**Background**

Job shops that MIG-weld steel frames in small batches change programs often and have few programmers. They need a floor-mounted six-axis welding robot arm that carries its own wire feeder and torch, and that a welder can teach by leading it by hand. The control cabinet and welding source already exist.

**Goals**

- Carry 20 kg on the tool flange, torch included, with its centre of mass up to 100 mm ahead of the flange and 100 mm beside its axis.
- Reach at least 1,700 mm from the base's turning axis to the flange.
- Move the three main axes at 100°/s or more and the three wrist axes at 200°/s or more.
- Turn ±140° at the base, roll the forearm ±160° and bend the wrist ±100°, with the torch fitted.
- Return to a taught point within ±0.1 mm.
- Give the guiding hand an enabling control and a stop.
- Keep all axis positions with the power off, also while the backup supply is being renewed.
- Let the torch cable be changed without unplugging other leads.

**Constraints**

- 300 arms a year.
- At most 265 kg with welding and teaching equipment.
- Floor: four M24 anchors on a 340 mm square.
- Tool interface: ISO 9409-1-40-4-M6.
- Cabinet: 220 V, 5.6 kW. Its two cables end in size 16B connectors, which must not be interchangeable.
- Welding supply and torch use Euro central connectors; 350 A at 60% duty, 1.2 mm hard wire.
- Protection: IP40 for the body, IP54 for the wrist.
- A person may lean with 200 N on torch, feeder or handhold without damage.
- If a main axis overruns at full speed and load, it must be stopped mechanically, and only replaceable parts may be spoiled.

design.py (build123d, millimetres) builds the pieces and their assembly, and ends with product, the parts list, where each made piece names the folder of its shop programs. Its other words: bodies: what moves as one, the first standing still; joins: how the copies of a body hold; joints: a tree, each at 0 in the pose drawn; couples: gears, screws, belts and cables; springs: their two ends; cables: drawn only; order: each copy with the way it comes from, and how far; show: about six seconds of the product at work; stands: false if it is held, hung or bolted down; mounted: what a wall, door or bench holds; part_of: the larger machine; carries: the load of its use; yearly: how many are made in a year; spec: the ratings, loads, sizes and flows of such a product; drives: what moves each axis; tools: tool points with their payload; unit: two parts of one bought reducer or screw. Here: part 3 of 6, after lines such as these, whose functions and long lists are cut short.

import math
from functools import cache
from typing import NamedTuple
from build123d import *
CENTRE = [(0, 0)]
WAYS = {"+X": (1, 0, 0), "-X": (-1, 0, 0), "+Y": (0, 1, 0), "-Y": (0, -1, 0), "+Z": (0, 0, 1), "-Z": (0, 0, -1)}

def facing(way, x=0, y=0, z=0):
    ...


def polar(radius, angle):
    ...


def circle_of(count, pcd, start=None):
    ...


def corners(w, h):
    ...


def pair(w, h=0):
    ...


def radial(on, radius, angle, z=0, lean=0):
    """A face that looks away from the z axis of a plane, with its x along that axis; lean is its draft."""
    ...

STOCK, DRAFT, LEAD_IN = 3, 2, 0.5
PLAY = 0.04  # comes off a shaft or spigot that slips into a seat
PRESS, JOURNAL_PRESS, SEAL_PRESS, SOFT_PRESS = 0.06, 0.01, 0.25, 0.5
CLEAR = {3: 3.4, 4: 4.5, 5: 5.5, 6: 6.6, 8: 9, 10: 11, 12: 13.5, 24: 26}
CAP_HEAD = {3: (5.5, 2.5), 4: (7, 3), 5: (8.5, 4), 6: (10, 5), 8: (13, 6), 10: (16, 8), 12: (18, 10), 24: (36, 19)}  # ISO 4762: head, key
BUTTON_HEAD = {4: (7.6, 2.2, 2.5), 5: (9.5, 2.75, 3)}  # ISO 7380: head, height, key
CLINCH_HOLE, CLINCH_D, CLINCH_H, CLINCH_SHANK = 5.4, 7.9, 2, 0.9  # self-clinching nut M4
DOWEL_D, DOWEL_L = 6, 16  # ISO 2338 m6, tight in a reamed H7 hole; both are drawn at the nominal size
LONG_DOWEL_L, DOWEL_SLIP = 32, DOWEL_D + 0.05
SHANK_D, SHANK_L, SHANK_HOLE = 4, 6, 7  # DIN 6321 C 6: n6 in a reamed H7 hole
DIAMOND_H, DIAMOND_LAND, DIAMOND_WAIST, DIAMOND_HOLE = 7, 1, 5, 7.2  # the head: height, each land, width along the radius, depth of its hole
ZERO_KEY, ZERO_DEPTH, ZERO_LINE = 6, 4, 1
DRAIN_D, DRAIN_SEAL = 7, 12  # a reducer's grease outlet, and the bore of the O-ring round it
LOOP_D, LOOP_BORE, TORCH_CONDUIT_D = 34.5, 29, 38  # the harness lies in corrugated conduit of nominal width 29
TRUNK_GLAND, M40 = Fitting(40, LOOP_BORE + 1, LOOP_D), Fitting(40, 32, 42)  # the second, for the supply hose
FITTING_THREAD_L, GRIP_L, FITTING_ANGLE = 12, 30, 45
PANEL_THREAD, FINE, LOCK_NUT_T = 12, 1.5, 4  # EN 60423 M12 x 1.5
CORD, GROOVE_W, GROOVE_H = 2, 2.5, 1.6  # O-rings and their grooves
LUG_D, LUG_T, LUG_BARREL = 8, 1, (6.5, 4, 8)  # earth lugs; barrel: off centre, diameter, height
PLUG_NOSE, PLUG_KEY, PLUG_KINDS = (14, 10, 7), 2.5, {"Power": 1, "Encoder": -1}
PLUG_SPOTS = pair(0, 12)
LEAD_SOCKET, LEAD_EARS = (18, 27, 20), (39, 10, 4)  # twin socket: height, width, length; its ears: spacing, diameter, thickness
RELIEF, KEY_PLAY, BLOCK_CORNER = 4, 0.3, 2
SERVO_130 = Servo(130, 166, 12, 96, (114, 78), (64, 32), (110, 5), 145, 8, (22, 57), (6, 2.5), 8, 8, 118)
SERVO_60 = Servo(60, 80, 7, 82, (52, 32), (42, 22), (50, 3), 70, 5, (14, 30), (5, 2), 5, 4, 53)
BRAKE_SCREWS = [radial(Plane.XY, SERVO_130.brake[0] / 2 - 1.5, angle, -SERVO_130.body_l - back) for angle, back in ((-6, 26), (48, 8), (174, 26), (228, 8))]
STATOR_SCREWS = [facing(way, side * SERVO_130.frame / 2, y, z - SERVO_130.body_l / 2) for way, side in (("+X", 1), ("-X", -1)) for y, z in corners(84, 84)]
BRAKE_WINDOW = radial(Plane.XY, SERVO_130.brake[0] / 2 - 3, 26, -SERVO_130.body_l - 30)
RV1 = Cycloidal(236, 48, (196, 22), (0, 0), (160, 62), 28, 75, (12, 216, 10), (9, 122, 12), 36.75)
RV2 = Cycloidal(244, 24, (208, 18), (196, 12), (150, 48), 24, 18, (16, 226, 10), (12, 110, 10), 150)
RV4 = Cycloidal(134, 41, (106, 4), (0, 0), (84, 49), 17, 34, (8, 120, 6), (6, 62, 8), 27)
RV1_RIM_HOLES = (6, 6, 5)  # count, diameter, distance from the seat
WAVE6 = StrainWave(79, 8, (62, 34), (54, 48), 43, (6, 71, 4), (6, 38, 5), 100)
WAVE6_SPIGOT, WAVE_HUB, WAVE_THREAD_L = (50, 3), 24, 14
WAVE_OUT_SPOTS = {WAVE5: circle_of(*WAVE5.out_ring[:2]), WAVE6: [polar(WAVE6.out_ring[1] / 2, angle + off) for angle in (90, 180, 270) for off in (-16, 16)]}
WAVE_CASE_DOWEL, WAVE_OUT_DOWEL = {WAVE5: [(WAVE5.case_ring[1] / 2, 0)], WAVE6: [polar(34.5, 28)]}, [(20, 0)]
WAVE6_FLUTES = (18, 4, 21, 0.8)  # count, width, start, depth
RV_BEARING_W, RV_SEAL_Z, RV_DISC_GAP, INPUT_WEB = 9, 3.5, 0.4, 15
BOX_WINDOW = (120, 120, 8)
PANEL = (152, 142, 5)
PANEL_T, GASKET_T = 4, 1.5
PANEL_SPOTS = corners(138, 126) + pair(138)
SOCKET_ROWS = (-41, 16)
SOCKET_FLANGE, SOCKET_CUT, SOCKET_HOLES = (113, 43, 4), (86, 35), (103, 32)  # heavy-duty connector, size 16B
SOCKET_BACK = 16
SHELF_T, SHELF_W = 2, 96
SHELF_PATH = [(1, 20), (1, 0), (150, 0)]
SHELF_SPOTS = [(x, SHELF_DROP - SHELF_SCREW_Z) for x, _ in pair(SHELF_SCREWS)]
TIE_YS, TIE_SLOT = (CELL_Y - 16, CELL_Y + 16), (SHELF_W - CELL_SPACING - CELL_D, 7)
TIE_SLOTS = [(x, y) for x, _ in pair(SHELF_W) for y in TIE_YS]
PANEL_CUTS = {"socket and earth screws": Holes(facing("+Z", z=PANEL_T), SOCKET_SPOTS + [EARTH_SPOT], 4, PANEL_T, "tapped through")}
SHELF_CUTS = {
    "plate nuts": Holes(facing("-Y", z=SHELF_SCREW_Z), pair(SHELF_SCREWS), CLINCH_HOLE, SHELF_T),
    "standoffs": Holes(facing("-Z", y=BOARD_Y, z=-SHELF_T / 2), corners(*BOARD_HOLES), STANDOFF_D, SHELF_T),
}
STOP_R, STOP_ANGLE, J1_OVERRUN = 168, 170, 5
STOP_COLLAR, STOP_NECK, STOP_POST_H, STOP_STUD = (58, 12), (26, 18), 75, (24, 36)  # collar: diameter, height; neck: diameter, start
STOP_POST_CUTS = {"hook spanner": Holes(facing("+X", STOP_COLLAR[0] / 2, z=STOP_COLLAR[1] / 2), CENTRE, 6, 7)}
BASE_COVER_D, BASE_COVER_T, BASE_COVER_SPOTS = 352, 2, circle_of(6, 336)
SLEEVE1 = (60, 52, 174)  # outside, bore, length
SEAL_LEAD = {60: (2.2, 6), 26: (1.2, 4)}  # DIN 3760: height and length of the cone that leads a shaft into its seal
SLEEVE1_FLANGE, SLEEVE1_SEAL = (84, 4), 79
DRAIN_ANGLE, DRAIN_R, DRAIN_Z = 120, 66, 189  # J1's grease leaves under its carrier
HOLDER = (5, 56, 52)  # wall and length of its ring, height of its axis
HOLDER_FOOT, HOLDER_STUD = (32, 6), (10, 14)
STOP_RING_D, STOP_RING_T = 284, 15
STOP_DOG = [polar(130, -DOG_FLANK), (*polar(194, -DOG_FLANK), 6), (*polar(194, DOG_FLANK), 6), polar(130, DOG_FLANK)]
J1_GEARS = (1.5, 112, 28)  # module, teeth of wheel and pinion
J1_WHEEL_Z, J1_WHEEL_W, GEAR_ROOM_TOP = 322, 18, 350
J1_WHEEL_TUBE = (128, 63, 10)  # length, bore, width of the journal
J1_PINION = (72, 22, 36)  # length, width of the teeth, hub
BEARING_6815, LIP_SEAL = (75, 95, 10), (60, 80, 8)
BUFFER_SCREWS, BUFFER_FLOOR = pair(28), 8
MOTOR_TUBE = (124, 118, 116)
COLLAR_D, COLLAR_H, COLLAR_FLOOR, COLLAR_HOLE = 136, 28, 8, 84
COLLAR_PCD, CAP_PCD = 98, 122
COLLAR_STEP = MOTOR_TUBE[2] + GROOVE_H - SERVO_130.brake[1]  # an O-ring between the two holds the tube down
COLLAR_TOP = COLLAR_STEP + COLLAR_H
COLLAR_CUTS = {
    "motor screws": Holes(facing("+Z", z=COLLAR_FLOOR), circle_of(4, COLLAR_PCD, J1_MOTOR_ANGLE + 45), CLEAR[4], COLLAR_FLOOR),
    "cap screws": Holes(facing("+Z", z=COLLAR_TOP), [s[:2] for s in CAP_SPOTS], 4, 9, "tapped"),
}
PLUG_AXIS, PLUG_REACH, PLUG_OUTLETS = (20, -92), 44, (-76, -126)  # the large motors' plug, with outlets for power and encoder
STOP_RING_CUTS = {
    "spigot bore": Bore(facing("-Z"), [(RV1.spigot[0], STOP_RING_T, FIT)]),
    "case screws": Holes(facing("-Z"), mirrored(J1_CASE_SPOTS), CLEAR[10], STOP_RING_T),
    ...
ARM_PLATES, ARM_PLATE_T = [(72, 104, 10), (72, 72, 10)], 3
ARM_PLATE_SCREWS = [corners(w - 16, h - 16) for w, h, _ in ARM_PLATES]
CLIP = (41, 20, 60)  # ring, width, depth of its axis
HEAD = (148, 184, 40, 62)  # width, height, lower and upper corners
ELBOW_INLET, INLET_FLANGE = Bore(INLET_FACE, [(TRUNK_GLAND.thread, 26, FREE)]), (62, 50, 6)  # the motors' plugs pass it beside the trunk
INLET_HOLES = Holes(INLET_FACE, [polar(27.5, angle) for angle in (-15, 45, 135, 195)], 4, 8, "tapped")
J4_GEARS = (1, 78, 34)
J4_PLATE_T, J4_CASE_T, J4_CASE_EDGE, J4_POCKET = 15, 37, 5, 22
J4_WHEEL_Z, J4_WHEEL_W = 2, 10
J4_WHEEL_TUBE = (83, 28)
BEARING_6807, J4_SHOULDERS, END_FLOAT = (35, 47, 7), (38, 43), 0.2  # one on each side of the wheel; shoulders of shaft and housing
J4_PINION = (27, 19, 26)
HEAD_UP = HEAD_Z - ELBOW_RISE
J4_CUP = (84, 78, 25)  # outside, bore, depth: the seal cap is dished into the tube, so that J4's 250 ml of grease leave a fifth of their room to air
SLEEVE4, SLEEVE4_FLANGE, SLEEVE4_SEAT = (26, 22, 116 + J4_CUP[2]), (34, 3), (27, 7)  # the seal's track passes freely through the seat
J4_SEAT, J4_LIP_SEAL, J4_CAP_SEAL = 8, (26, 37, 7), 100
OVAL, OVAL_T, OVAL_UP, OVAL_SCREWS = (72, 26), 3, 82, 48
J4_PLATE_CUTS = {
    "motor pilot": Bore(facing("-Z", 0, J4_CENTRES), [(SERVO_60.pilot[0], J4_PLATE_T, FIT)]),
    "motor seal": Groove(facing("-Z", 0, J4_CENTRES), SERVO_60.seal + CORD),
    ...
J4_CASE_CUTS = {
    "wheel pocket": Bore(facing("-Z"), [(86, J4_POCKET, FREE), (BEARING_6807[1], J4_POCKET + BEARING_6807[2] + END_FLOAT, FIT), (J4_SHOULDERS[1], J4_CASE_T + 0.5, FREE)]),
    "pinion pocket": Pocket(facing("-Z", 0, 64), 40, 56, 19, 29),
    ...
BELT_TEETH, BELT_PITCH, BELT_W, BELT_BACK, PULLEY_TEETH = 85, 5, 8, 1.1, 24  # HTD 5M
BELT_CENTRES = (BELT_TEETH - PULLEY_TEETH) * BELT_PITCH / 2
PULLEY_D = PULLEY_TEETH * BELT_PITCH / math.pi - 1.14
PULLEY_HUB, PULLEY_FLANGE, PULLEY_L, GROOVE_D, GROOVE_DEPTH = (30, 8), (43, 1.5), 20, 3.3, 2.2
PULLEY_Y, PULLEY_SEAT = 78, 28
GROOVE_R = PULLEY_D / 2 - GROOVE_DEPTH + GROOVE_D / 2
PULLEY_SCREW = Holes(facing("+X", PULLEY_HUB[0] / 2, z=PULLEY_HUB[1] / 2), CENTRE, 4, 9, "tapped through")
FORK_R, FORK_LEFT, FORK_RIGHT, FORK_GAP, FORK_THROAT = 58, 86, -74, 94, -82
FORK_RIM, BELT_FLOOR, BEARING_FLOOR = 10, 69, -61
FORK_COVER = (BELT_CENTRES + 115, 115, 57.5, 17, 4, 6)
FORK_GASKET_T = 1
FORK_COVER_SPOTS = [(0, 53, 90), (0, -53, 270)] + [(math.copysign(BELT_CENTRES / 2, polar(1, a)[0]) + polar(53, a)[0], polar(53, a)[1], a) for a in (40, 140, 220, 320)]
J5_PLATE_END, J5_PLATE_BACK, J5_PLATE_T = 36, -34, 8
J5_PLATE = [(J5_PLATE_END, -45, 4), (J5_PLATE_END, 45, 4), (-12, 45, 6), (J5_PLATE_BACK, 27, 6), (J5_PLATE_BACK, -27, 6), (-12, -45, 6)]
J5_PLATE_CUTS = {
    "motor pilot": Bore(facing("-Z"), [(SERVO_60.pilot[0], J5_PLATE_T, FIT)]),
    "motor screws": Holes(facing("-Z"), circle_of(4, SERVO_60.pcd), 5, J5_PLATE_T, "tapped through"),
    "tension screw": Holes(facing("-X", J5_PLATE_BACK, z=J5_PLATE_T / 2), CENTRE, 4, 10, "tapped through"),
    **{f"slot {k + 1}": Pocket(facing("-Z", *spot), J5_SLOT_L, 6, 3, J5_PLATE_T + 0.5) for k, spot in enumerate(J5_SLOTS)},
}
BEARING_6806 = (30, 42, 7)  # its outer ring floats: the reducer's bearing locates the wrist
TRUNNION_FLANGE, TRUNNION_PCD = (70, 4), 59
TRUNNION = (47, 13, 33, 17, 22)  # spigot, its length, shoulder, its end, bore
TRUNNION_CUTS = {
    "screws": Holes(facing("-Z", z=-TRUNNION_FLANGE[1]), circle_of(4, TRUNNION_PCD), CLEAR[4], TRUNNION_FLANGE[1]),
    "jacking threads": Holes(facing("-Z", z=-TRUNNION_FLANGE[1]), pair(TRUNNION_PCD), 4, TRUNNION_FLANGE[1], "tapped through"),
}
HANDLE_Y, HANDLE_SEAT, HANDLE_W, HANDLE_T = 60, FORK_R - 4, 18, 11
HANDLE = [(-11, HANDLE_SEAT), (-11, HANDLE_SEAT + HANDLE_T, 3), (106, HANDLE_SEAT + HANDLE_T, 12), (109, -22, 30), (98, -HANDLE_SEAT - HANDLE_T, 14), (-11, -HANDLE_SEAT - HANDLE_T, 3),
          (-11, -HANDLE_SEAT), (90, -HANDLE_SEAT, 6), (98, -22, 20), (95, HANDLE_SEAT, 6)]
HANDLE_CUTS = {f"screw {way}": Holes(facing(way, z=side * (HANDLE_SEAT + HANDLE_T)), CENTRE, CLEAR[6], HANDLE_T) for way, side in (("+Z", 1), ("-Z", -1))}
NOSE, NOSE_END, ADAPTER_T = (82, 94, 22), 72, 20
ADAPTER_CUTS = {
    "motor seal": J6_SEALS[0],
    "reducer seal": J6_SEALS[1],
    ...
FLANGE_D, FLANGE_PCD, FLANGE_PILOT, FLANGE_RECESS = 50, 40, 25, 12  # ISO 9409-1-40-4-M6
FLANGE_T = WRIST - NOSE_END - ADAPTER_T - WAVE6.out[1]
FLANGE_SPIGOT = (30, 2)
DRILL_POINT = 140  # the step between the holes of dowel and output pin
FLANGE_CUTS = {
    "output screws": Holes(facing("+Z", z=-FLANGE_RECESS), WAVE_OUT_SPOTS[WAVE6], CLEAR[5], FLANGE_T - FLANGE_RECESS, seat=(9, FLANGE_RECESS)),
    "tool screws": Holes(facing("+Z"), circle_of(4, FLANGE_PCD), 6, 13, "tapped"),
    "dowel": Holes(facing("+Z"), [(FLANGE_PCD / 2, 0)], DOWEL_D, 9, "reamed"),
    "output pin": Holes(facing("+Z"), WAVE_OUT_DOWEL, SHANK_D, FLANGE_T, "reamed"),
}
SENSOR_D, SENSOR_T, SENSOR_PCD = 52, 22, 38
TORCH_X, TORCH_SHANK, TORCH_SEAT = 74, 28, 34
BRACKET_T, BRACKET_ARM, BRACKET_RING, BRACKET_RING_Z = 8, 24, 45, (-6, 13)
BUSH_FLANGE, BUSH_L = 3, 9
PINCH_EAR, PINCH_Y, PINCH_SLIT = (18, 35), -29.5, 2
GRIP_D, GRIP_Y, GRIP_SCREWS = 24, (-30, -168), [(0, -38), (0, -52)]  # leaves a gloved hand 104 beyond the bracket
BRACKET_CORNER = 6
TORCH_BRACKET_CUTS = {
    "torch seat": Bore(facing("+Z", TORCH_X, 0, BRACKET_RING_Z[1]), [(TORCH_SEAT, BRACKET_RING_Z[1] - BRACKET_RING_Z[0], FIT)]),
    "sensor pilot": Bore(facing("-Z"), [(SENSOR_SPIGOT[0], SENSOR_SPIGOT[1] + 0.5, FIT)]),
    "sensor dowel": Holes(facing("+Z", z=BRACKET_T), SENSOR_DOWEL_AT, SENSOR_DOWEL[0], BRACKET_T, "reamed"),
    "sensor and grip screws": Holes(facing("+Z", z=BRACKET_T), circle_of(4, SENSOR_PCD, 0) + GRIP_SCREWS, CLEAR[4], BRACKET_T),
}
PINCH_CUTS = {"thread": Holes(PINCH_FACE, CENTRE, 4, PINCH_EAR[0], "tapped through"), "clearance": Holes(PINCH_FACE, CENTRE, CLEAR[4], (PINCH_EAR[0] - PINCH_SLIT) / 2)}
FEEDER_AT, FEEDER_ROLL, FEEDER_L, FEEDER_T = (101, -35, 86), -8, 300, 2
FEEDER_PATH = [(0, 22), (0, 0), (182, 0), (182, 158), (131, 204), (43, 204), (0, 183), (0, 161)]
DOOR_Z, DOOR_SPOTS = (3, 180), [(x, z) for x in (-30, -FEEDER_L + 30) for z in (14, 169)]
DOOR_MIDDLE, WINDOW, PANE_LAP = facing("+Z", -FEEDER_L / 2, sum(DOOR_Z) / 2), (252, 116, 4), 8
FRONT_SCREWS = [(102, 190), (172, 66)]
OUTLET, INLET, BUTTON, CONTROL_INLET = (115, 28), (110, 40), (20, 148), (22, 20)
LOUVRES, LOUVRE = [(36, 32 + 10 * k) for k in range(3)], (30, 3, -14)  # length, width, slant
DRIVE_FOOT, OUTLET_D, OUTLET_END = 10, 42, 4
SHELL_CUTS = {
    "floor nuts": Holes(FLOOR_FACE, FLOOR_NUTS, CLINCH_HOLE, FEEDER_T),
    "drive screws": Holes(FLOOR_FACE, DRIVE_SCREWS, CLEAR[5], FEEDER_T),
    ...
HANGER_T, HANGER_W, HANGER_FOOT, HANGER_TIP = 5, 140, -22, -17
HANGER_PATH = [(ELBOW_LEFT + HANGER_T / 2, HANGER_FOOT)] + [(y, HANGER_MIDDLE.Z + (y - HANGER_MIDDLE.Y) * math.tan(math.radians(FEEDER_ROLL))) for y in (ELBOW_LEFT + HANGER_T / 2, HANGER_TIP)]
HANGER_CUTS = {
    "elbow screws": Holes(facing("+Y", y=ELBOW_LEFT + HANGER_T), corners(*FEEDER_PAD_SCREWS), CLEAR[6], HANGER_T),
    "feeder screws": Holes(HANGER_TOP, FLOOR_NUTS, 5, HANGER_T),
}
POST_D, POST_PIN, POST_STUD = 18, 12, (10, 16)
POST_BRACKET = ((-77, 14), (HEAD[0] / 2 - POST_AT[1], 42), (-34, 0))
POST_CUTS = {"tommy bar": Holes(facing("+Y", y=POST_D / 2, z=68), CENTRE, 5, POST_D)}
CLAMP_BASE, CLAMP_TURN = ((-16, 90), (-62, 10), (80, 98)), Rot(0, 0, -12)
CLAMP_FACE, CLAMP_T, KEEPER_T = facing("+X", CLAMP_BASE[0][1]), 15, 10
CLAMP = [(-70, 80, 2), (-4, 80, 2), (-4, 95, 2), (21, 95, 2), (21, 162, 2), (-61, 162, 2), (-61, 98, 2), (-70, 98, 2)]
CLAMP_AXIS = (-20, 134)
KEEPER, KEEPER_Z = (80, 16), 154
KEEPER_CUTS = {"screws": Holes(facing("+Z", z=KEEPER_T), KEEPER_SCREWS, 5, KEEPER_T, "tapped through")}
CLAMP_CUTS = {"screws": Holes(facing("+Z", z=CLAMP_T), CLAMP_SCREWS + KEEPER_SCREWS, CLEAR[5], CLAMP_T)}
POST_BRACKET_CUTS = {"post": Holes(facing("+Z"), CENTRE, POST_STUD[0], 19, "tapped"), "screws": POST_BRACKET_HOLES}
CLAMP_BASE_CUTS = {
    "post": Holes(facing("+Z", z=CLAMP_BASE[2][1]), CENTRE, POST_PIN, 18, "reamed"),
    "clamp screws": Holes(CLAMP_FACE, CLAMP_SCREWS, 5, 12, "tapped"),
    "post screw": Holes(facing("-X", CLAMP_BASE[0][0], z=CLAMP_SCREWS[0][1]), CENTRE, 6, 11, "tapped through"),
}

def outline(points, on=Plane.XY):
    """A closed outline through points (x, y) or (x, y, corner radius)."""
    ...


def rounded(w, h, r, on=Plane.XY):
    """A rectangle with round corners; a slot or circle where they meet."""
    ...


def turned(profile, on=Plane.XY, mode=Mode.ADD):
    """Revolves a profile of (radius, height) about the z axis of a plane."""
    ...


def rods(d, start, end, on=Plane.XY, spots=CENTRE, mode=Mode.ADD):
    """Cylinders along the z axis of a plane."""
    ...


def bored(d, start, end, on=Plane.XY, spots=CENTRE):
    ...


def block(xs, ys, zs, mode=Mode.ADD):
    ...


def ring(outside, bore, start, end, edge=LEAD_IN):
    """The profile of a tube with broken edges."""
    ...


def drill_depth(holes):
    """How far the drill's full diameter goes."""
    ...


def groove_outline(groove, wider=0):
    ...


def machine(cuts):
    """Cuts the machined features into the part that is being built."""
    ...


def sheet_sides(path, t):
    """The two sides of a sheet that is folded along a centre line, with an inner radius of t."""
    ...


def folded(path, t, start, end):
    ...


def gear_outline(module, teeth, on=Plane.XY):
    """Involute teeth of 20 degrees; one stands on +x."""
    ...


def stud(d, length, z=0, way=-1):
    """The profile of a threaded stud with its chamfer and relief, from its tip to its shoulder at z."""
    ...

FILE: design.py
def stop_post_profile():
    r, step, neck, start = STOP_COLLAR[0] / 2, STOP_COLLAR[1], STOP_NECK[0] / 2, STOP_NECK[1]
    return [(0, -STOP_STUD[1]), *stud(*STOP_STUD), (r, 0), (r, step), (neck + 3, step), (neck, start), (neck, STOP_POST_H - 1), (neck - 1, STOP_POST_H), (0, STOP_POST_H)]


def post_profile():
    r, pin = POST_D / 2, (POST_PIN - PLAY) / 2
    step, top = (z - POST_BRACKET[2][1] for z in CLAMP_BASE[2])
    return [(0, -POST_STUD[1]), *stud(*POST_STUD), (r, 0), (r, step), (pin, step), (pin, top - 1), (pin - 1, top), (0, top)]


def sleeve_profile(d, bore, length, flange_d, flange_t):
    r, inner, rim, (rise, cone) = d / 2, bore / 2, flange_d / 2, SEAL_LEAD[d]
    return [(inner, LEAD_IN - flange_t), (inner + LEAD_IN, -flange_t), (rim - LEAD_IN, -flange_t), (rim, LEAD_IN - flange_t), (rim, 0), (r, 0), (r, length - cone),
            (r - rise, length), (inner + LEAD_IN, length), (inner, length - LEAD_IN)]


def j1_sleeve_profile():
    """A step in the flange holds the O-ring that seals it to the carrier."""
    rim, step = SLEEVE1_FLANGE[0] / 2 - PLAY, SLEEVE1_SEAL / 2
    plain = sleeve_profile(*SLEEVE1, 2 * rim, SLEEVE1_FLANGE[1])
    return [*plain[:4], (rim, -GROOVE_H), (step, -GROOVE_H), (step, 0), *plain[5:]]


def j4_sleeve_profile():
    seat, seat_l = (SLEEVE4_SEAT[0] + PRESS) / 2, SLEEVE4_SEAT[1]
    plain = sleeve_profile(*SLEEVE4, *SLEEVE4_FLANGE)
    return [*plain[:5], (seat, 0), (seat, seat_l), (SLEEVE4[0] / 2, seat_l + 2), *plain[6:]]


def j4_seal_cap_profile():
    """Closes the J4 reducer toward the forearm; z = 0 lies on the floor of the tube's seat."""
    rim, step, hub, seat = RV4.spigot[0] / 2 - PLAY, J4_CAP_SEAL / 2, J4_CUP[0] / 2, J4_LIP_SEAL[1] / 2
    room, bore = J4_SEAT - RV4.spigot[1], SLEEVE4[0] / 2 + 2
    web, cup = room - 1, J4_CUP[1] / 2
    bottom = web - J4_CUP[2]
    floor = bottom - J4_LIP_SEAL[2]
    return [(bore, floor - 2), (hub - LEAD_IN, floor - 2), (hub, floor - 2 + LEAD_IN), (hub, 0), (rim - LEAD_IN, 0), (rim, LEAD_IN), (rim, room - GROOVE_H), (step, room - GROOVE_H),
            (step, room - 0.2), (step - 1.5, room - 0.2), (step - 1.5, web), (cup, web), (cup, bottom), (seat + LEAD_IN, bottom), (seat, bottom - 1), (seat, floor), (bore, floor)]


def motor_collar_profile():
    spigot, step = MOTOR_TUBE[1] / 2 - 0.25, COLLAR_STEP
    top, r, inner = COLLAR_TOP, COLLAR_D / 2, COLLAR_PCD / 2 + 5
    return [(COLLAR_HOLE / 2, 0), (spigot - 1, 0), (spigot, 1), (spigot, step), (r - 5, step), (r - 5, step + 11), (r - 1, step + 11), (r, step + 12), (r, top - 1), (r - 1, top),
            (inner, top), (inner, COLLAR_FLOOR), (COLLAR_HOLE / 2, COLLAR_FLOOR)]


def pinion_profile(gears, sizes, bore):
    length, width, hub = sizes
    tip, r = gears[0] * (gears[2] + 2) / 2, bore / 2
    return [(r, LEAD_IN), (r + LEAD_IN, 0), (hub / 2, 0), (hub / 2, length - width), (tip, length - width), (tip, length), (r, length)]

def pulley_profile():
    (hub, hub_l), (flange, flange_t), r = PULLEY_HUB, PULLEY_FLANGE, SERVO_60.shaft[0] / 2
    seat = (PULLEY_SEAT + PRESS) / 2
    return [(r, LEAD_IN), (r + LEAD_IN, 0), (hub / 2, 0), (hub / 2, hub_l), (flange / 2, hub_l), (flange / 2, hub_l + flange_t), (PULLEY_D / 2, hub_l + flange_t),
            (PULLEY_D / 2, PULLEY_L - flange_t), (seat, PULLEY_L - flange_t), (seat, PULLEY_L), (r, PULLEY_L)]


def pulley_flange_profile():
    r, R, t = PULLEY_SEAT / 2, PULLEY_FLANGE[0] / 2, PULLEY_FLANGE[1]
    return [(r, 0.3), (r + 0.3, 0), (R - 0.3, 0), (R, 0.3), (R, t), (r, t)]


def trunnion_profile():
    """Is screwed to the fork from outside, and comes out with its bearing; z = 0 is the seat of its flange."""
    (flange, flange_t), (spigot, spigot_l, shoulder, start, bore) = TRUNNION_FLANGE, TRUNNION
    r, journal, end = (spigot - PLAY) / 2, (BEARING_6806[0] + JOURNAL_PRESS) / 2, start + BEARING_6806[2]
    return [(bore / 2, 1 - flange_t), (bore / 2 + 1, -flange_t), (flange / 2 - LEAD_IN, -flange_t), (flange / 2, LEAD_IN - flange_t), (flange / 2, 0), (r, 0), (r, spigot_l - 1), (r - 1, spigot_l),
            (shoulder / 2, spigot_l), (shoulder / 2, start), (journal, start), (journal, end - 1), (journal - LEAD_IN, end), (bore / 2 + 1, end), (bore / 2, end - 1)]


def tool_flange_profile():
    r, pilot, spigot, back = FLANGE_D / 2, FLANGE_PILOT / 2, (FLANGE_SPIGOT[0] - PLAY) / 2, -FLANGE_T - FLANGE_SPIGOT[1]
    return [(0, back), (spigot - LEAD_IN, back), (spigot, back + LEAD_IN), (spigot, -FLANGE_T), (r, -FLANGE_T), (r, -LEAD_IN), (r - LEAD_IN, 0),
            (pilot + LEAD_IN, 0), (pilot, -LEAD_IN), (pilot, -FLANGE_RECESS), (0, -FLANGE_RECESS)]


def torch_bush_profile():
    r, seat, rim = TORCH_SHANK / 2, (TORCH_SEAT - PLAY) / 2, BRACKET_RING / 2
    return [(r, LEAD_IN - BUSH_FLANGE), (r + LEAD_IN, -BUSH_FLANGE), (rim - LEAD_IN, -BUSH_FLANGE), (rim, LEAD_IN - BUSH_FLANGE), (rim, 0), (seat, 0), (seat, BUSH_L - LEAD_IN),
            (seat - LEAD_IN, BUSH_L), (r + LEAD_IN, BUSH_L), (r, BUSH_L - LEAD_IN)]


def turned_piece(profile, cuts=None):
    with BuildPart() as part:
        turned(profile)
        machine(cuts or {})
    return part.part


def keyway(servo, start, end):
    block((0, servo.shaft[0] / 2 + servo.key[1] + KEY_PLAY), (-servo.key[0] / 2, servo.key[0] / 2), (start, end), Mode.SUBTRACT)


def pinion(gears, sizes, servo):
    with BuildPart() as part:
        turned(pinion_profile(gears, sizes, servo.shaft[0]))
        extrude(gear_outline(gears[0], gears[2]), sizes[0], dir=(0, 0, 1), mode=Mode.INTERSECT)
        keyway(servo, 0, sizes[0])
    return part.part


def make_j1_pinion():
    return pinion(J1_GEARS, J1_PINION, SERVO_130)


def make_j4_pinion():
    return pinion(J4_GEARS, J4_PINION, SERVO_60)


def make_pulley():
    with BuildPart() as part:
        turned(pulley_profile())
        with BuildSketch(Plane.XY.offset(PULLEY_HUB[1] + PULLEY_FLANGE[1])):
            with PolarLocations(GROOVE_R + 2, PULLEY_TEETH):
                SlotCenterToCenter(4, GROOVE_D)
        extrude(amount=PULLEY_L, mode=Mode.SUBTRACT)
        keyway(SERVO_60, 0, PULLEY_L)
        machine({"set screw": PULLEY_SCREW})
    return part.part


def make_pulley_flange():
    return turned_piece(pulley_flange_profile())


def make_stop_post():
    return turned_piece(stop_post_profile(), STOP_POST_CUTS)


def make_clamp_post():
    return turned_piece(post_profile(), POST_CUTS)


def make_j1_sleeve():
    return turned_piece(j1_sleeve_profile())


def make_j4_sleeve():
    return turned_piece(j4_sleeve_profile())


def make_j4_seal_cap():
    return turned_piece(j4_seal_cap_profile())


def make_motor_collar():
    return turned_piece(motor_collar_profile(), COLLAR_CUTS)


def make_trunnion():
    return turned_piece(trunnion_profile(), TRUNNION_CUTS)


def make_tool_flange():
    r, floor = (DOWEL_D - 0.2) / 2, -drill_depth(FLANGE_CUTS["dowel"])
    with BuildPart() as part:
        turned(tool_flange_profile())
        machine(FLANGE_CUTS)
        turned([(0, 0), (r, 0), (0, -r / math.tan(math.radians(DRILL_POINT / 2)))], facing("+Z", FLANGE_PCD / 2, 0, floor), Mode.SUBTRACT)
    return part.part


def make_torch_bush():
    return turned_piece(torch_bush_profile())


def plain_tube(d, bore, start, end):
    with BuildPart() as part:
        rods(d, start, end)
        bored(bore, start, end)
    return part.part


def make_motor_tube():
    return plain_tube(MOTOR_TUBE[0], MOTOR_TUBE[1], 0, MOTOR_TUBE[2])


# ---------------------------------------------------------------- pieces from plate and flat bar
def stop_ring_outline():
    with BuildSketch(mode=Mode.PRIVATE) as sketch:
        add(outline(STOP_DOG, Plane(Rot(0, 0, STOP_ANGLE - 180))))
        with Locations(Rot(0, 0, STOP_ANGLE - 180)):
            Circle(STOP_RING_D / 2)
        fillet([v for v in sketch.vertices() if math.isclose(math.hypot(v.X, v.Y), STOP_RING_D / 2)], STOP_RING_T)
    return sketch.sketch


def make_stop_ring():
    with BuildPart() as part:
        extrude(stop_ring_outline(), STOP_RING_T, dir=(0, 0, 1))
        machine(STOP_RING_CUTS)
    return part.part


def head_outline():
    return outline([(x, y, HEAD[3 if y > 0 else 2]) for x, y in corners(*HEAD[:2])], facing("+Z", y=HEAD_UP))


def make_j4_motor_plate():
    with BuildPart() as part:
        extrude(head_outline(), J4_PLATE_T)
        machine(J4_PLATE_CUTS)
    return part.part


def make_j4_gear_case():
    with BuildPart() as part:
        extrude(head_outline(), J4_CASE_T)
        fillet(part.edges().group_by(Axis.Z)[-1], J4_CASE_EDGE)
        machine(J4_CASE_CUTS)
    return part.part


def make_j6_adapter():
    with BuildPart() as part:
        extrude(rounded(*NOSE), ADAPTER_T)
        machine(ADAPTER_CUTS)
    return part.part


def milled_block(box, cuts):
    with BuildPart() as part:
        block(*box)
        fillet(part.edges().filter_by(Axis.Z), BLOCK_CORNER)
        machine(cuts)
    return part.part


def make_post_bracket():
    return milled_block(POST_BRACKET, POST_BRACKET_CUTS)


def make_clamp_base():
    return milled_block(CLAMP_BASE, CLAMP_BASE_CUTS)


def make_conduit_clamp():
    """The conduit is laid in from above."""
    with BuildPart() as part:
        with BuildSketch():
            add(outline(CLAMP))
            with Locations((CLAMP_AXIS[0], CLAMP_AXIS[1] + TORCH_CONDUIT_D / 2)):
                SlotCenterToCenter(TORCH_CONDUIT_D, TORCH_CONDUIT_D, rotation=90, mode=Mode.SUBTRACT)
        extrude(amount=CLAMP_T)
        machine(CLAMP_CUTS)
    return part.part


def make_clamp_keeper():
    """Is pressed down on the conduit before its screws are tightened."""
    with BuildPart() as part:
        with BuildSketch():
            with Locations((CLAMP_AXIS[0], KEEPER_Z)):
                RectangleRounded(*KEEPER, BLOCK_CORNER)
            with Locations(CLAMP_AXIS):
                Circle(TORCH_CONDUIT_D / 2, mode=Mode.SUBTRACT)
        extrude(amount=KEEPER_T)
        machine(KEEPER_CUTS)
    return part.part


def make_drag_handle():
    with BuildPart() as part:
        extrude(outline(HANDLE, facing("+X")), HANDLE_W / 2, both=True)
        machine(HANDLE_CUTS)
    return part.part


def clamp_ring_outline(on=Plane.XY):
    with BuildSketch(on, mode=Mode.PRIVATE) as sketch:
        with Locations((TORCH_X, 0)):
            Circle(BRACKET_RING / 2)
            Rectangle(*PINCH_EAR, align=(Align.CENTER, Align.MAX))
        fillet(sketch.vertices().group_by(Axis.Y)[1], BRACKET_CORNER)
    return sketch.sketch


def torch_bracket_outline():
    with BuildSketch(mode=Mode.PRIVATE) as sketch:
        Circle(SENSOR_D / 2)
        add(clamp_ring_outline())
        Rectangle(TORCH_X, BRACKET_ARM, align=(Align.MIN, Align.CENTER))
        with Locations((0, GRIP_SCREWS[1][1] / 2)):
            SlotCenterToCenter(-GRIP_SCREWS[1][1], BRACKET_ARM, rotation=90)
        inside = [v for v in sketch.vertices() if math.isclose(min(abs(v.X), abs(v.Y)), BRACKET_ARM / 2) and v.Y > GRIP_SCREWS[0][1]]
        fillet(inside, BRACKET_CORNER)
    return sketch.sketch


def make_torch_bracket():
    with BuildPart() as part:
        extrude(torch_bracket_outline(), BRACKET_T)
        extrude(clamp_ring_outline(Plane.XY.offset(BRACKET_RING_Z[0])), BRACKET_RING_Z[1] - BRACKET_RING_Z[0])
        machine(TORCH_BRACKET_CUTS | PINCH_CUTS)
        block((TORCH_X - PINCH_SLIT / 2, TORCH_X + PINCH_SLIT / 2), (-PINCH_EAR[1], 0), BRACKET_RING_Z, Mode.SUBTRACT)
    return part.part


# ---------------------------------------------------------------- sheet pieces
def make_connector_plate():
    with BuildPart() as part:
        with BuildSketch():
            RectangleRounded(*PANEL)
            with Locations(*[(0, y) for y in SOCKET_ROWS]):
                RectangleRounded(*SOCKET_CUT, 2, mode=Mode.SUBTRACT)
        extrude(amount=PANEL_T)
        bored(CLEAR[5], 0, PANEL_T, spots=PANEL_SPOTS)
        bored(CLEAR[4], 0, PANEL_T, spots=SHELF_SPOTS)
        machine(PANEL_CUTS)
    return part.part


def make_gasket():
    with BuildPart() as part:
        with BuildSketch():
            RectangleRounded(*PANEL)
            RectangleRounded(*BOX_WINDOW, mode=Mode.SUBTRACT)
        extrude(amount=GASKET_T)
        bored(CLEAR[5], 0, GASKET_T, spots=PANEL_SPOTS)
    return part.part


def make_fork_gasket():
    w, h, r = FORK_COVER[:3]
    band = r - FORK_R + FORK_RIM
    with BuildPart() as part:
        with BuildSketch():
            SlotOverall(w, h)
            SlotOverall(w - 2 * band, h - 2 * band, mode=Mode.SUBTRACT)
        extrude(amount=FORK_GASKET_T)
        bored(CLEAR[4], 0, FORK_GASKET_T, spots=[s[:2] for s in FORK_COVER_SPOTS])
    return part.part


def make_base_cover():
    with BuildPart() as part:
        rods(BASE_COVER_D, 0, BASE_COVER_T)
        bored(CLEAR[5], 0, BASE_COVER_T, spots=BASE_COVER_SPOTS)
    return part.part


def make_battery_bracket():
    with BuildPart() as part:
        folded(SHELF_PATH, SHELF_T, -SHELF_W / 2, SHELF_W / 2)
        with BuildSketch():
            with Locations(*TIE_SLOTS):
                Rectangle(*TIE_SLOT)
        extrude(amount=SHELF_T, both=True, mode=Mode.SUBTRACT)
        machine(SHELF_CUTS)
    return part.part


def arm_plate(k, hole):
    with BuildPart() as part:
        extrude(rounded(*ARM_PLATES[k]), ARM_PLATE_T)
        bored(CLEAR[5], 0, ARM_PLATE_T, spots=ARM_PLATE_SCREWS[k])
        bored(hole, 0, ARM_PLATE_T)
    return part.part


def make_arm_plate():
    return arm_plate(0, CLEAR[5])


def make_outlet_plate():
    return arm_plate(1, TRUNK_GLAND.thread + 0.5)


def make_oval_cover():
    with BuildPart() as part:
        extrude(rounded(*OVAL, OVAL[1] / 2), OVAL_T)
        bored(CLEAR[5], 0, OVAL_T, spots=pair(OVAL_SCREWS))
    return part.part


def make_j5_motor_plate():
    with BuildPart() as part:
        extrude(outline(J5_PLATE), J5_PLATE_T, dir=(0, 0, 1))
        machine(J5_PLATE_CUTS)
    return part.part


def make_feeder_shell():
    with BuildPart() as part:
        folded(FEEDER_PATH, FEEDER_T, -FEEDER_L, 0)
        machine(SHELL_CUTS)
    return part.part


def feeder_end_plate(holes):
    """An end of the feeder's case, with x across it and y up; holes: (place, diameter)."""
    extrude(outline(sheet_sides(FEEDER_PATH, FEEDER_T)[1][1:-1]), FEEDER_T, dir=(0, 0, 1))
    for spot, d in holes:
        bored(d, 0, FEEDER_T, spots=[spot])


def make_feeder_front():
    with BuildPart() as part:
        feeder_end_plate([(OUTLET, OUTLET_D + 1), (BUTTON, PANEL_THREAD + 0.5), *((spot, CLINCH_HOLE) for spot in FRONT_SCREWS)])
        with BuildSketch():
            with Locations(*LOUVRES):
                SlotOverall(*LOUVRE[:2], rotation=LOUVRE[2])
        extrude(amount=FEEDER_T, mode=Mode.SUBTRACT)
    return part.part


def make_feeder_back():
    with BuildPart() as part:
        feeder_end_plate([(INLET, M40.thread + 0.5), (CONTROL_INLET, PANEL_THREAD + 0.5)])
    return part.part


def make_feeder_door():
    with BuildPart() as part:
        extrude(rounded(FEEDER_L - 8, DOOR_Z[1] - DOOR_Z[0], 4, DOOR_MIDDLE), FEEDER_T)
        extrude(rounded(*WINDOW, DOOR_MIDDLE), FEEDER_T, mode=Mode.SUBTRACT)
        bored(CLEAR[4] + 0.5, 0, FEEDER_T, spots=DOOR_SPOTS)
    return part.part


def make_door_pane():
    w, h, r = WINDOW
    with BuildPart() as part:
        extrude(rounded(w + 2 * PANE_LAP, h + 2 * PANE_LAP, r), FEEDER_T)
    return part.part


def make_feeder_bracket():
    with BuildPart() as part:
        folded(HANGER_PATH, HANGER_T, -HANGER_W / 2, HANGER_W / 2)
        machine(HANGER_CUTS)
    return part.part


# ---------------------------------------------------------------- bought: servo motors
def key_on(servo, start, end):
    """A DIN 6885 key in a shaft."""
    with BuildSketch(facing("+X", z=(start + end) / 2), mode=Mode.PRIVATE) as sketch:
        SlotOverall(end - start, servo.key[0] - PLAY, rotation=90)
    extrude(sketch.sketch, servo.shaft[0] / 2 + servo.key[1])


def make_stator(s):
    relief, half = CAP_HEAD[s.bolt][0] + 3, s.frame / 2
    with BuildPart() as part:
        with BuildSketch():
            Rectangle(s.frame, s.frame)
            Circle(s.corner_d / 2, mode=Mode.INTERSECT)
        extrude(amount=-s.body_l)
        with BuildSketch(Plane.XY.offset(-s.flange_t)):
            with PolarLocations(s.pcd / 2 + 10, 4, 45):
                SlotCenterToCenter(20, relief)
        extrude(amount=-s.body_l, mode=Mode.SUBTRACT)
        with BuildSketch(Plane.XY.offset(-s.flange_t - 2)):
            with PolarLocations(half, 4):
                with GridLocations(0, s.frame / 10, 1, 6):
                    Rectangle(s.frame / 24, s.frame / 24)
        extrude(amount=2 * s.flange_t + 4 - s.body_l, mode=Mode.SUBTRACT)
        turned(ring(s.pilot[0] - PLAY, s.shaft[0], -1, s.pilot[1]))
        bored(s.shaft[0] + 4, -s.body_l, s.pilot[1])
        bored(half + 1, 9 - s.body_l, -s.flange_t - 3)
        bored(CLEAR[s.bolt], -s.flange_t, 0, spots=circle_of(4, s.pcd))
        if s is SERVO_130:
            block((2, 38), (-half - 20, -half + 4), (-94, -54))
            turned([(0, -152), (14, -152, 3), (14, -142), (20, -142, 2), (20, -108), (16, -108), (16, -100), (20, -100), (20, -52, 3), (0, -52)], facing("+Z", *PLUG_AXIS))
            rods(20, 0, PLUG_REACH, facing("-X", *PLUG_AXIS), [(0, -z) for z in PLUG_OUTLETS])
            block((-24, 38), (half - 4, half + 12), (-72, -28))
            for face in STATOR_SCREWS:
                bored(4, -7, 0, face)
    return part.part


def make_rotor(s):
    journal, drum, brake_mid, end = (s.shaft[0] + 4 - 2 * PLAY) / 2, s.frame / 4, -s.body_l - s.brake[1] / 2, -s.body_l - s.brake[1]
    r, length = (s.shaft[0] - PLAY / 2) / 2, s.shaft[1]
    with BuildPart() as part:
        turned([(0, end - 12), (4, end - 12), (4, end), (journal, end), (journal, 9.2 - s.body_l), (drum, 9.2 - s.body_l), (drum, -s.flange_t - 3.2), (journal, -s.flange_t - 3.2),
                (journal, s.seat), (r, s.seat), (r, length - LEAD_IN), (r - LEAD_IN, length), (0, length)])
        rods(s.brake[0] - 16, brake_mid - 2, brake_mid + 2)
        rods(s.encoder[0] - 14, end - 12, end - 10)
        key_on(s, s.seat + 3, length - 2)
        bored(s.end_thread, length - 2.5 * s.end_thread, length)
    return part.part


def keyed(kind, on=Plane.XY, spot=(0, 0)):
    """A plug's nose, with one corner cut off."""
    with BuildSketch(on, mode=Mode.PRIVATE) as sketch:
        with Locations(spot):
            Rectangle(*PLUG_NOSE[:2])
        chamfer(sketch.vertices().sort_by(Axis((0, 0, 0), (PLUG_KINDS[kind], 1, 0)))[-1], PLUG_KEY)
    return sketch.sketch


def plug_sockets(on):
    for kind, spot in zip(PLUG_KINDS, PLUG_SPOTS):
        extrude(keyed(kind, on, spot), PLUG_NOSE[2], dir=-on.z_dir, mode=Mode.SUBTRACT)


def motor_socket(s):
    """On the end cap of the 400 W motors, where it faces a cover; beside the brake of the others."""
    if s is SERVO_60:
        return facing("-Z", z=-s.body_l - s.brake[1] - s.encoder[1])
    return facing("-X", -s.brake[0] / 2 - 0.5, z=-s.body_l - s.brake[1] / 2)


def make_plug(kind, body):
    with BuildPart() as part:
        extrude(rounded(*body[:2], 1), body[2])
        extrude(keyed(kind), PLUG_NOSE[2], dir=(0, 0, -1))
    return part.part


def make_brake(s):
    (d, length), mid = s.brake, -s.body_l - s.brake[1] / 2
    with BuildPart() as part:
        turned([(0, -s.body_l), (d / 2, -s.body_l), (d / 2, mid + 2), (d / 2 - 1.5, mid + 1), (d / 2 - 1.5, -s.body_l - length, 2), (0, -s.body_l - length)])
        if s is SERVO_130:
            bored(4, -s.body_l - length, 10 - s.body_l - length, spots=circle_of(4, COLLAR_PCD))  # ordered with these holes in its end shield
            for face in BRAKE_SCREWS:
                bored(BUTTON_HEAD[4][0] + 1, 0, 2, face)
                bored(4, -7, 0, face)
            extrude(rounded(9, 14, 1, BRAKE_WINDOW), 4, mode=Mode.SUBTRACT)
        elif s is not SERVO_60:
            extrude(rounded(*LEAD_SOCKET[:2], 1, motor_socket(s)), -PLUG_NOSE[2])
            plug_sockets(motor_socket(s))
        bored(s.shaft[0] + 5, -s.body_l - length, -s.body_l)
        bored(d - 15, mid - 2.3, mid + 2.3)
    return part.part


def make_encoder(s):
    (w, length), top = s.encoder, -s.body_l - s.brake[1]
    with BuildPart() as part:
        extrude(rounded(w, w, 14 if s is SERVO_130 else w / 2, Plane.XY.offset(top)), -length)
        fillet(part.edges().group_by(Axis.Z)[0], 4)
        bored(w - 10, top - 14, top)
        if s is SERVO_60:
            plug_sockets(motor_socket(s))
    return part.part


def make_o_ring(bore, cord=CORD):
    with BuildPart() as part:
        Torus((bore + cord) / 2, cord / 2)
    return part.part


def make_oval_ring(groove):
    """An O-ring as it lies in an oval or square groove."""
    path = groove_outline(groove._replace(face=Plane.XY)).wire()
    with BuildPart() as part:
        with BuildSketch(path ^ 0):
            Circle(CORD / 2)
        sweep(path=path)
    return part.part


# ---------------------------------------------------------------- bought: reducers
def rv_bore(rv):
    return round(rv.out[0] * 1.14)


def rv_bearing_z(rv):
    return -rv.spigot[1], rv.flange_t + rv.nose[1] - RV_BEARING_W


def rv_bays(rv):
    """Where the planet wheels and the two discs begin."""
    start = RV_BEARING_W - rv.spigot[1]
    bay = (rv.out[1] - rv.plate_t - start) / 3
    return [start + k * bay for k in range(3)], bay


def rv_circle(rv):
    return (rv.out[0] + rv.input_d) / 2


def rv_post(rv):
    return (rv.out[0] - rv.input_d) / 8


def make_rv_case(rv):
    pilot, low, top, inner = (rv.spigot[0] - PLAY) / 2, -rv.spigot[1], rv.flange_t + rv.nose[1], rv_bore(rv) / 2
    nose = [(rv.nose[0] / 2, rv.flange_t), (rv.nose[0] / 2, top)] if rv.nose[1] else []
    count, pcd, thread = rv.case_ring
    with BuildPart() as part:
        turned([(inner, low), (pilot - LEAD_IN, low), (pilot, low + LEAD_IN), (pilot, 0), (rv.d / 2 - 1, 0), (rv.d / 2, 1), (rv.d / 2, rv.flange_t - 1), (rv.d / 2 - 1, rv.flange_t), *nose, (inner, top)])
        bored(DOWEL_SLIP, 0, DIAMOND_HOLE, spots=[(pcd / 2, 0)])
        if rv is RV1:
            holes, d, z = RV1_RIM_HOLES
            for k in range(holes):
                bored(d, -4, 0, radial(Plane.XY, rv.d / 2, 360 * (k + 0.5) / holes, z))
        if rv is RV4:
            bored(thread, 0, 14, spots=circle_of(count, pcd))
            block((rv.d / 2 - ZERO_DEPTH, rv.d / 2), (-ZERO_KEY / 2, ZERO_KEY / 2), (rv.flange_t - 12, rv.flange_t), Mode.SUBTRACT)
        else:
            bored(CLEAR[thread], 0, rv.flange_t, spots=circle_of(count, pcd))
            z = low + RV_SEAL_Z
            turned([(pilot, z - GROOVE_W / 2), (pilot, z + GROOVE_W / 2), (pilot - GROOVE_H, z + GROOVE_W / 2), (pilot - GROOVE_H, z - GROOVE_W / 2)], mode=Mode.SUBTRACT)
    return part.part


def make_rv_bearing(rv):
    return turned_piece(ring(rv_bore(rv), rv.out[0] + PLAY, 0, RV_BEARING_W))


def make_rv_carrier(rv):
    (start, *_), d = rv_bays(rv)[0], rv.out[0] - PLAY
    count, pcd, thread = rv.out_ring
    plate = rv.out[1] - rv.plate_t
    with BuildPart() as part:
        rods(d, -rv.spigot[1], start)
        rods(rv_post(rv), start, plate, spots=circle_of(3, rv_circle(rv)))
        turned([(0, plate), (d / 2, plate), (d / 2, rv.out[1] - LEAD_IN), (d / 2 - LEAD_IN, rv.out[1]), (0, rv.out[1])])
        bored(rv.input_d + 2 * PLAY, -rv.spigot[1], rv.out[1] if rv in (RV1, RV4) else start)
        bored(rv_post(rv), 2 - rv.spigot[1], start, spots=circle_of(3, rv_circle(rv), 0))
        bored(thread, plate + 2, rv.out[1], spots=circle_of(count, pcd))
        bored(DOWEL_SLIP, rv.out[1] - DIAMOND_HOLE, rv.out[1], spots=[(pcd / 2, 0)])
        if rv is not RV4:
            bored(DRAIN_D, plate, rv.out[1], spots=[polar(DRAIN_R, -DRAIN_ANGLE)] if rv is RV1 else CENTRE)
    return part.part


def make_rv_crank(rv):
    """A crankshaft with its planet wheel."""
    starts, bay = rv_bays(rv)
    with BuildPart() as part:
        rods(rv_post(rv) - 2 * PLAY, 2.1 - rv.spigot[1], starts[2] + bay - 0.1)
        rods(rv_circle(rv) - rv.input_d - 0.4, starts[0] + 1, starts[1])
    return part.part


def make_rv_disc(rv):
    thick = rv_bays(rv)[1] - RV_DISC_GAP
    with BuildPart() as part:
        rods(rv_bore(rv) - 1, 0, thick)
        bored(rv.input_d + 4, 0, thick)
        bored(rv_post(rv), 0, thick, spots=circle_of(3, rv_circle(rv), 0))
        bored(rv_post(rv) + 4, 0, thick, spots=circle_of(3, rv_circle(rv)))
    return part.part


def input_gear_length(rv, servo, gap):
    """gap: from the motor's face to the seat of the reducer's case."""
    return gap + rv_bays(rv)[0][1] - servo.seat


def make_input_gear(rv, servo, gap):
    """That of J2 is too thin to take in its screw's head, which stands on its end."""
    hub_l, length = servo.shaft[1] - servo.seat, input_gear_length(rv, servo, gap)
    with BuildPart() as part:
        rods(servo.shaft[0] + 14, 0, hub_l + 5)
        rods(rv.input_d, 0, length)
        bored(servo.shaft[0], 0, hub_l + 1)
        keyway(servo, 0, hub_l)
        bored(CLEAR[servo.end_thread], 0, length)
        if rv is not RV2:
            bored(CAP_HEAD[servo.end_thread][0] + 1, hub_l + INPUT_WEB, length)
    return part.part

def make_j1_centre_gear():
    length, bore, journal = J1_WHEEL_TUBE
    with BuildPart() as part:
        extrude(gear_outline(*J1_GEARS[:2]), J1_WHEEL_W, dir=(0, 0, 1))
        rods(RV1.input_d, 0, length)
        turned(ring(BEARING_6815[0] + JOURNAL_PRESS, bore, -2 * journal, 0))
        rods(BEARING_6815[0] + 6, -journal, 0)
        bored(bore, -2 * journal, length)
    return part.part


def make_j4_centre_gear():
    (length, bore), (journal, _, width), back, front = J4_WHEEL_TUBE, BEARING_6807, -J4_WHEEL_Z, J4_POCKET - J4_WHEEL_Z
    with BuildPart() as part:
        extrude(gear_outline(*J4_GEARS[:2]), J4_WHEEL_W, dir=(0, 0, 1))
        rods(RV4.input_d, 0, length)
        turned(ring(journal + JOURNAL_PRESS, bore, back - width, front + width, 0.4))
        rods(J4_SHOULDERS[0], back, front)
        bored(bore, back - width, length)
    return part.part


def make_wave_case(w):
    race, mid = w.out[0] / 2 + PLAY, w.body[1] - 4
    back = [(WAVE6_SPIGOT[0] / 2 - PLAY / 2, -WAVE6_SPIGOT[1]), (WAVE6_SPIGOT[0] / 2 - PLAY / 2, 0)] if w is WAVE6 else []
    hole = (WAVE_HUB / 2 + 1, -WAVE6_SPIGOT[1]) if w is WAVE6 else (WAVE_HUB / 2 + PLAY, 0)
    r = (w.body[0] - PLAY) / 2
    with BuildPart() as part:
        turned([hole, *back, (w.d / 2, 0), (w.d / 2, w.flange_t), (r, w.flange_t), (r, w.body[1] - 1), (r - 1, w.body[1]), (race, w.body[1]), (race, mid + 2), (race + 2, mid), (race, mid - 2),
                (race, mid - 3.5), (w.spline_d / 2 + 7, mid - 3.5), (w.spline_d / 2 + 7, 14), (w.spline_d / 2, 14), (w.spline_d / 2, 4), (hole[0], 4)])
        bored(CLEAR[w.case_ring[2]], 0, w.flange_t, spots=circle_of(*w.case_ring[:2], 0 if w is WAVE6 else None))
        bored(DOWEL_SLIP, *((0, DIAMOND_HOLE) if w is WAVE6 else (w.flange_t - DIAMOND_HOLE, w.flange_t)), spots=WAVE_CASE_DOWEL[w])
        if w is WAVE6:
            count, width, start, depth = WAVE6_FLUTES
            with BuildSketch(Plane.XY.offset(start)):
                with PolarLocations(r, count):
                    Rectangle(2 * depth, width)
                with Locations((0, -r)):
                    Rectangle(ZERO_LINE, ZERO_LINE)
            extrude(amount=w.body[1] - start, mode=Mode.SUBTRACT)
    return part.part


def make_flexspline(w):
    """The cup, with the inner ring of the crossed-roller bearing as the output."""
    r, cup, mid = (w.out[0] - PLAY) / 2, w.spline_d / 2 - 0.2, w.body[1] - 4
    with BuildPart() as part:
        turned([(0, mid - 6), (cup - 0.8, mid - 6), (cup - 0.8, 5), (cup, 5), (cup, mid - 4), (r, mid - 4), (r, mid - 2), (r + 2, mid), (r, mid + 2),
                (r, w.out[1] - LEAD_IN), (r - LEAD_IN, w.out[1]), (0, w.out[1])])
        bored(w.out_ring[2], w.out[1] - WAVE_THREAD_L, w.out[1], spots=WAVE_OUT_SPOTS[w])
        bored(DOWEL_SLIP, w.out[1] - DIAMOND_HOLE, w.out[1], spots=WAVE_OUT_DOWEL)
        if w is WAVE6:
            bored(FLANGE_SPIGOT[0], w.out[1] - FLANGE_SPIGOT[1], w.out[1])
            block((-ZERO_LINE / 2, ZERO_LINE / 2), (-r, ZERO_LINE / 2 - r), (w.body[1], w.out[1]), Mode.SUBTRACT)
    return part.part


def make_wave_generator(w):
    with BuildPart() as part:
        with BuildSketch(Plane.XY.offset(5)):
            Ellipse(w.spline_d / 2 - 1.2, w.spline_d / 2 - 1.8)
        extrude(amount=8)
        if w is WAVE6:
            rods(WAVE_HUB, SERVO_60.seat - ADAPTER_T, 5)
            bored(SERVO_60.shaft[0], -ADAPTER_T, 10.5)
            keyway(SERVO_60, -ADAPTER_T, 10)
            bored(CLEAR[5], 0, 13)
        else:
            rods(WAVE_HUB, BELT_FLOOR + w.flange_t - PULLEY_Y, 5)
            rods(SERVO_60.shaft[0] - PLAY / 2, -PULLEY_L - 2, 0)
            key_on(SERVO_60, -PULLEY_L, -1.5)
    return part.part


def make_belt():
    """One pulley at the origin, the other toward -x."""
    inner, pitch_r = PULLEY_D / 2 + 0.02, PULLEY_TEETH * BELT_PITCH / (2 * math.pi)
    step = 360 / PULLEY_TEETH
    teeth = [polar(GROOVE_R, k * step - 90) for k in range(PULLEY_TEETH // 2 + 1)]
    teeth += [(-k * BELT_PITCH, side * GROOVE_R) for side in (1, -1) for k in range(1, int(BELT_CENTRES / BELT_PITCH) + 1)]
    teeth += [(x - BELT_CENTRES, y) for x, y in (polar(GROOVE_R, 90 + (k + 0.5) * step) for k in range(PULLEY_TEETH // 2))]
    with BuildPart() as part:
        with BuildSketch():
            with Locations((-BELT_CENTRES / 2, 0)):
                SlotCenterToCenter(BELT_CENTRES, 2 * (pitch_r + BELT_BACK))
                SlotCenterToCenter(BELT_CENTRES, 2 * inner, mode=Mode.SUBTRACT)
            with Locations(*teeth):
                Circle(GROOVE_D / 2 - 0.2)
        extrude(amount=BELT_W)
    return part.part


def make_bearing_ring(sizes, outer):
    bore, d, width = sizes
    middle, gap = bore + (d - bore) / 3, 0.05 * outer
    with BuildPart() as part:
        turned(ring(d, middle + 2 * gap, 0, width, 0.3) if outer else ring(middle, bore, 0, width, 0.3))
        turned(ring(middle + 3 + 2 * gap, bore + 1, width / 2 - 1.5 - gap, width / 2 + 1.5 + gap, 0.3), mode=Mode.SUBTRACT if outer else Mode.ADD)
    return part.part


def make_lip_seal(sizes):
    """Its open side, at z = 0, faces the grease."""
    r, R, w = sizes[0] / 2, (sizes[1] + SEAL_PRESS) / 2, sizes[2]
    return turned_piece([(R, 0), (R, w), (r + 1.5, w), (r - 0.3, 2), (r + 1, 0), (r + 2.5, 0), (r + 3, w - 2), (R - 1.5, w - 2), (R - 1.5, 0)])


# ---------------------------------------------------------------- bought: fasteners and fittings
def hexagon(across, start, end, mode=Mode.ADD):
    with BuildSketch(Plane.XY.offset(start), mode=Mode.PRIVATE) as sketch:
        RegularPolygon(across / 2, 6, major_radius=False)
    extrude(sketch.sketch, end - start, mode=mode)


def shank(d, length):
    return [(0, -length), (d / 2 - 0.4, -length), (d / 2, 0.4 - length), (d / 2, 0)]


@cache
def make_cap_screw(d, length):
    head, key = CAP_HEAD[d]
    with BuildPart() as part:
        turned([*shank(d, length), (head / 2, 0), (head / 2, 0.9 * d), (head / 2 - 0.1 * d, d), (0, d)])
        hexagon(key, d / 2, d, Mode.SUBTRACT)
    return part.part


@cache
def make_button_screw(d, length):
    head, height, key = BUTTON_HEAD[d]
    with BuildPart() as part:
        turned([*shank(d, length), (head / 2, 0), (head / 2, height, 0.85 * height), (0, height)])
        hexagon(key, height / 3, height, Mode.SUBTRACT)
    return part.part


@cache
def make_set_screw(d, length):
    with BuildPart() as part:
        turned([*shank(d, length), (0, 0)])
        hexagon(d / 2, -d / 2, 0, Mode.SUBTRACT)
    return part.part


@cache
def make_dowel(length, d=DOWEL_D):
    r = d / 2
    return turned_piece([(0, 0), (r - 0.6, 0), (r, 0.6), (r, length - 0.6), (r - 0.6, length), (0, length)])


@cache
def make_diamond_pin(height):
    """Its head stands on z = 0 with the lands on the y axis, and x points away from the reducer's pilot."""
    r, shank, waist, land = DOWEL_D / 2, (SHANK_D + JOURNAL_PRESS) / 2, DIAMOND_WAIST / 2, DIAMOND_LAND / 2
    tip = math.sqrt(r ** 2 - land ** 2) * waist / (waist - land)
    with BuildPart() as part:
        turned([(0, -SHANK_L), (shank - LEAD_IN, -SHANK_L), (shank, LEAD_IN - SHANK_L), (shank, 0), (r, 0), (r, height - 1.2), (r - 1.2, height), (0, height)])
        with BuildSketch():
            Circle(DOWEL_D)
            Polygon((waist, 0), (0, tip), (-waist, 0), (0, -tip), mode=Mode.SUBTRACT)
        extrude(amount=height, mode=Mode.SUBTRACT)
    return part.part


@cache
def make_clinch_nut():
    return turned_piece([(2, -CLINCH_SHANK), (CLINCH_HOLE / 2, -CLINCH_SHANK), (CLINCH_HOLE / 2, 0), (CLINCH_D / 2, 0), (CLINCH_D / 2, CLINCH_H), (2, CLINCH_H)])


@cache
def make_lock_nut(d):
    with BuildPart() as part:
        hexagon(d + 5, 0, LOCK_NUT_T)
        bored(d, 0, LOCK_NUT_T)
    return part.part


def make_buffer(sizes, screws):
    """The steel plate that is bonded into its foot is drawn as part of it"""
    w, h, length = sizes
    with BuildPart() as part:
        extrude(rounded(w, h, 4), length)
        fillet(part.edges().group_by(Axis.Z)[-1], 2)
        bored(CLEAR[5], 0, BUFFER_FLOOR, spots=screws)
        bored(CAP_HEAD[5][0] + 0.5, BUFFER_FLOOR, length, spots=screws)
    return part.part


@cache
def make_earth_lug():
    off, d, height = LUG_BARREL
    with BuildPart() as part:
        rods(LUG_D, 0, LUG_T)
        block((0, off), (-1.5, 1.5), (0, LUG_T))
        rods(d, 0, height, spots=[(off, 0)])
        bored(4.3, 0, LUG_T)
    return part.part


def conduit_grip(conduit, on):
    """The ribbed end of a fitting that takes the conduit."""
    r, rib = conduit / 2 + 3.5, conduit / 2 + 5.5
    turned([(0, 0), (r, 0), (r, 6), (rib, 7), (rib, 13), (r + 0.5, 14), (r + 0.5, 20), (rib, 21), (rib, GRIP_L, 1.5), (0, GRIP_L)], on)


def make_conduit_fitting(size, angle=0):
    """That of the harness is two half shells that snap shut round the finished trunk; they are drawn as one solid"""
    end = fitting_end(angle)
    with BuildPart() as part:
        rods(size.thread, -FITTING_THREAD_L, 0)
        hexagon(size.thread + 7, 0, 6)
        if angle:
            rods(size.thread + 2, 0, end.origin.Z)
            with Locations(end.origin):
                Sphere(size.conduit / 2 + 4.5)
        conduit_grip(size.conduit, end)
        bored(size.bore, -FITTING_THREAD_L, end.origin.Z + 4)
        bored(size.conduit, 0, GRIP_L, end)
        if angle:
            with Locations(end.origin):
                Sphere(size.conduit / 2 + 1, mode=Mode.SUBTRACT)
    return part.part


def make_flanged_fitting():
    """Two half shells as well"""
    (w, h, t), end = INLET_FLANGE, fitting_end()
    with BuildPart() as part:
        turned(ring(TRUNK_GLAND.thread - 0.3, TRUNK_GLAND.bore, -FITTING_THREAD_L, t))
        extrude(rounded(w, h, 12), t)
        conduit_grip(LOOP_D, end)
        bored(TRUNK_GLAND.bore, 0, t)
        bored(LOOP_D, 0, GRIP_L, end)
        bored(CLEAR[4], 0, t, spots=INLET_HOLES.spots)
    return part.part


def fitting_end(angle=0):
    return Plane(Pos(0, 0, 24 if angle else 6) * Rot(0, angle, 0))


def make_conduit_holder(bore):
    """The conduit runs along x. A knob draws the two halves of the ring shut; they are drawn as one solid"""
    wall, length, height = HOLDER
    d = bore + 2 * wall
    with BuildPart() as part:
        turned([*shank(*HOLDER_STUD), (HOLDER_FOOT[0] / 2, 0), (HOLDER_FOOT[0] / 2, HOLDER_FOOT[1], 2), (0, HOLDER_FOOT[1])])
        rods(12, 0, height - 8, spots=pair(0, 16))
        turned([(0, -length / 2), (d / 2, -length / 2, 3), (d / 2, length / 2, 3), (0, length / 2)], facing("+X", z=height))
        rods(18, height, height + 36)
        fluted_knob(44, height + 36, height + 50, 8)
        bored(bore, -length, length, facing("+X", z=height))
    return part.part


def make_conduit_clip():
    """Hangs under z = 0; the conduit runs along y."""
    d, width, depth = CLIP
    with BuildPart() as part:
        rods(width - 2, -depth, 0)
        rods(d, -width / 2, width / 2, facing("+Y", z=-depth))
        bored(LOOP_D, -width, width, facing("+Y", z=-depth))
        bored(5, -11, 0)
    return part.part


def make_heavy_socket(power):
    """The power insert has pins and the signal insert has sleeves, so neither takes the other's plug."""
    w, h, t = SOCKET_FLANGE
    with BuildPart() as part:
        extrude(rounded(w, h, 4), t)
        extrude(rounded(w - 20, h, 5), 28)
        extrude(rounded(SOCKET_CUT[0] - 4, SOCKET_CUT[1] - 2, 2), -SOCKET_BACK)
        extrude(rounded(w - 28, h - 8, 2, Plane.XY.offset(18)), 10, mode=Mode.SUBTRACT)
        with BuildSketch(Plane.XY.offset(18)):
            with GridLocations(5.5, 5, 6 if power else 12, 6):
                Circle(0.8)
            if power:
                with GridLocations(56, 10, 2, 3):
                    Circle(2)
        extrude(amount=8 if power else -8, mode=Mode.ADD if power else Mode.SUBTRACT)
        for side in (1, -1):
            extrude(outline([(-40, 10, 3), (-22, 10, 3), (-22, 36, 3), (-40, 30, 3)], Plane((0, side * h / 2, 0), (-side, 0, 0), (0, side, 0))), 1.2)
        bored(CLEAR[4], 0, t, spots=corners(*SOCKET_HOLES))
    return part.part


LEAD_FACE = Plane((-LEAD_SOCKET[2] / 2, 0, LEAD_SOCKET[0] / 2 + 2), WAYS["+Z"], WAYS["-X"])
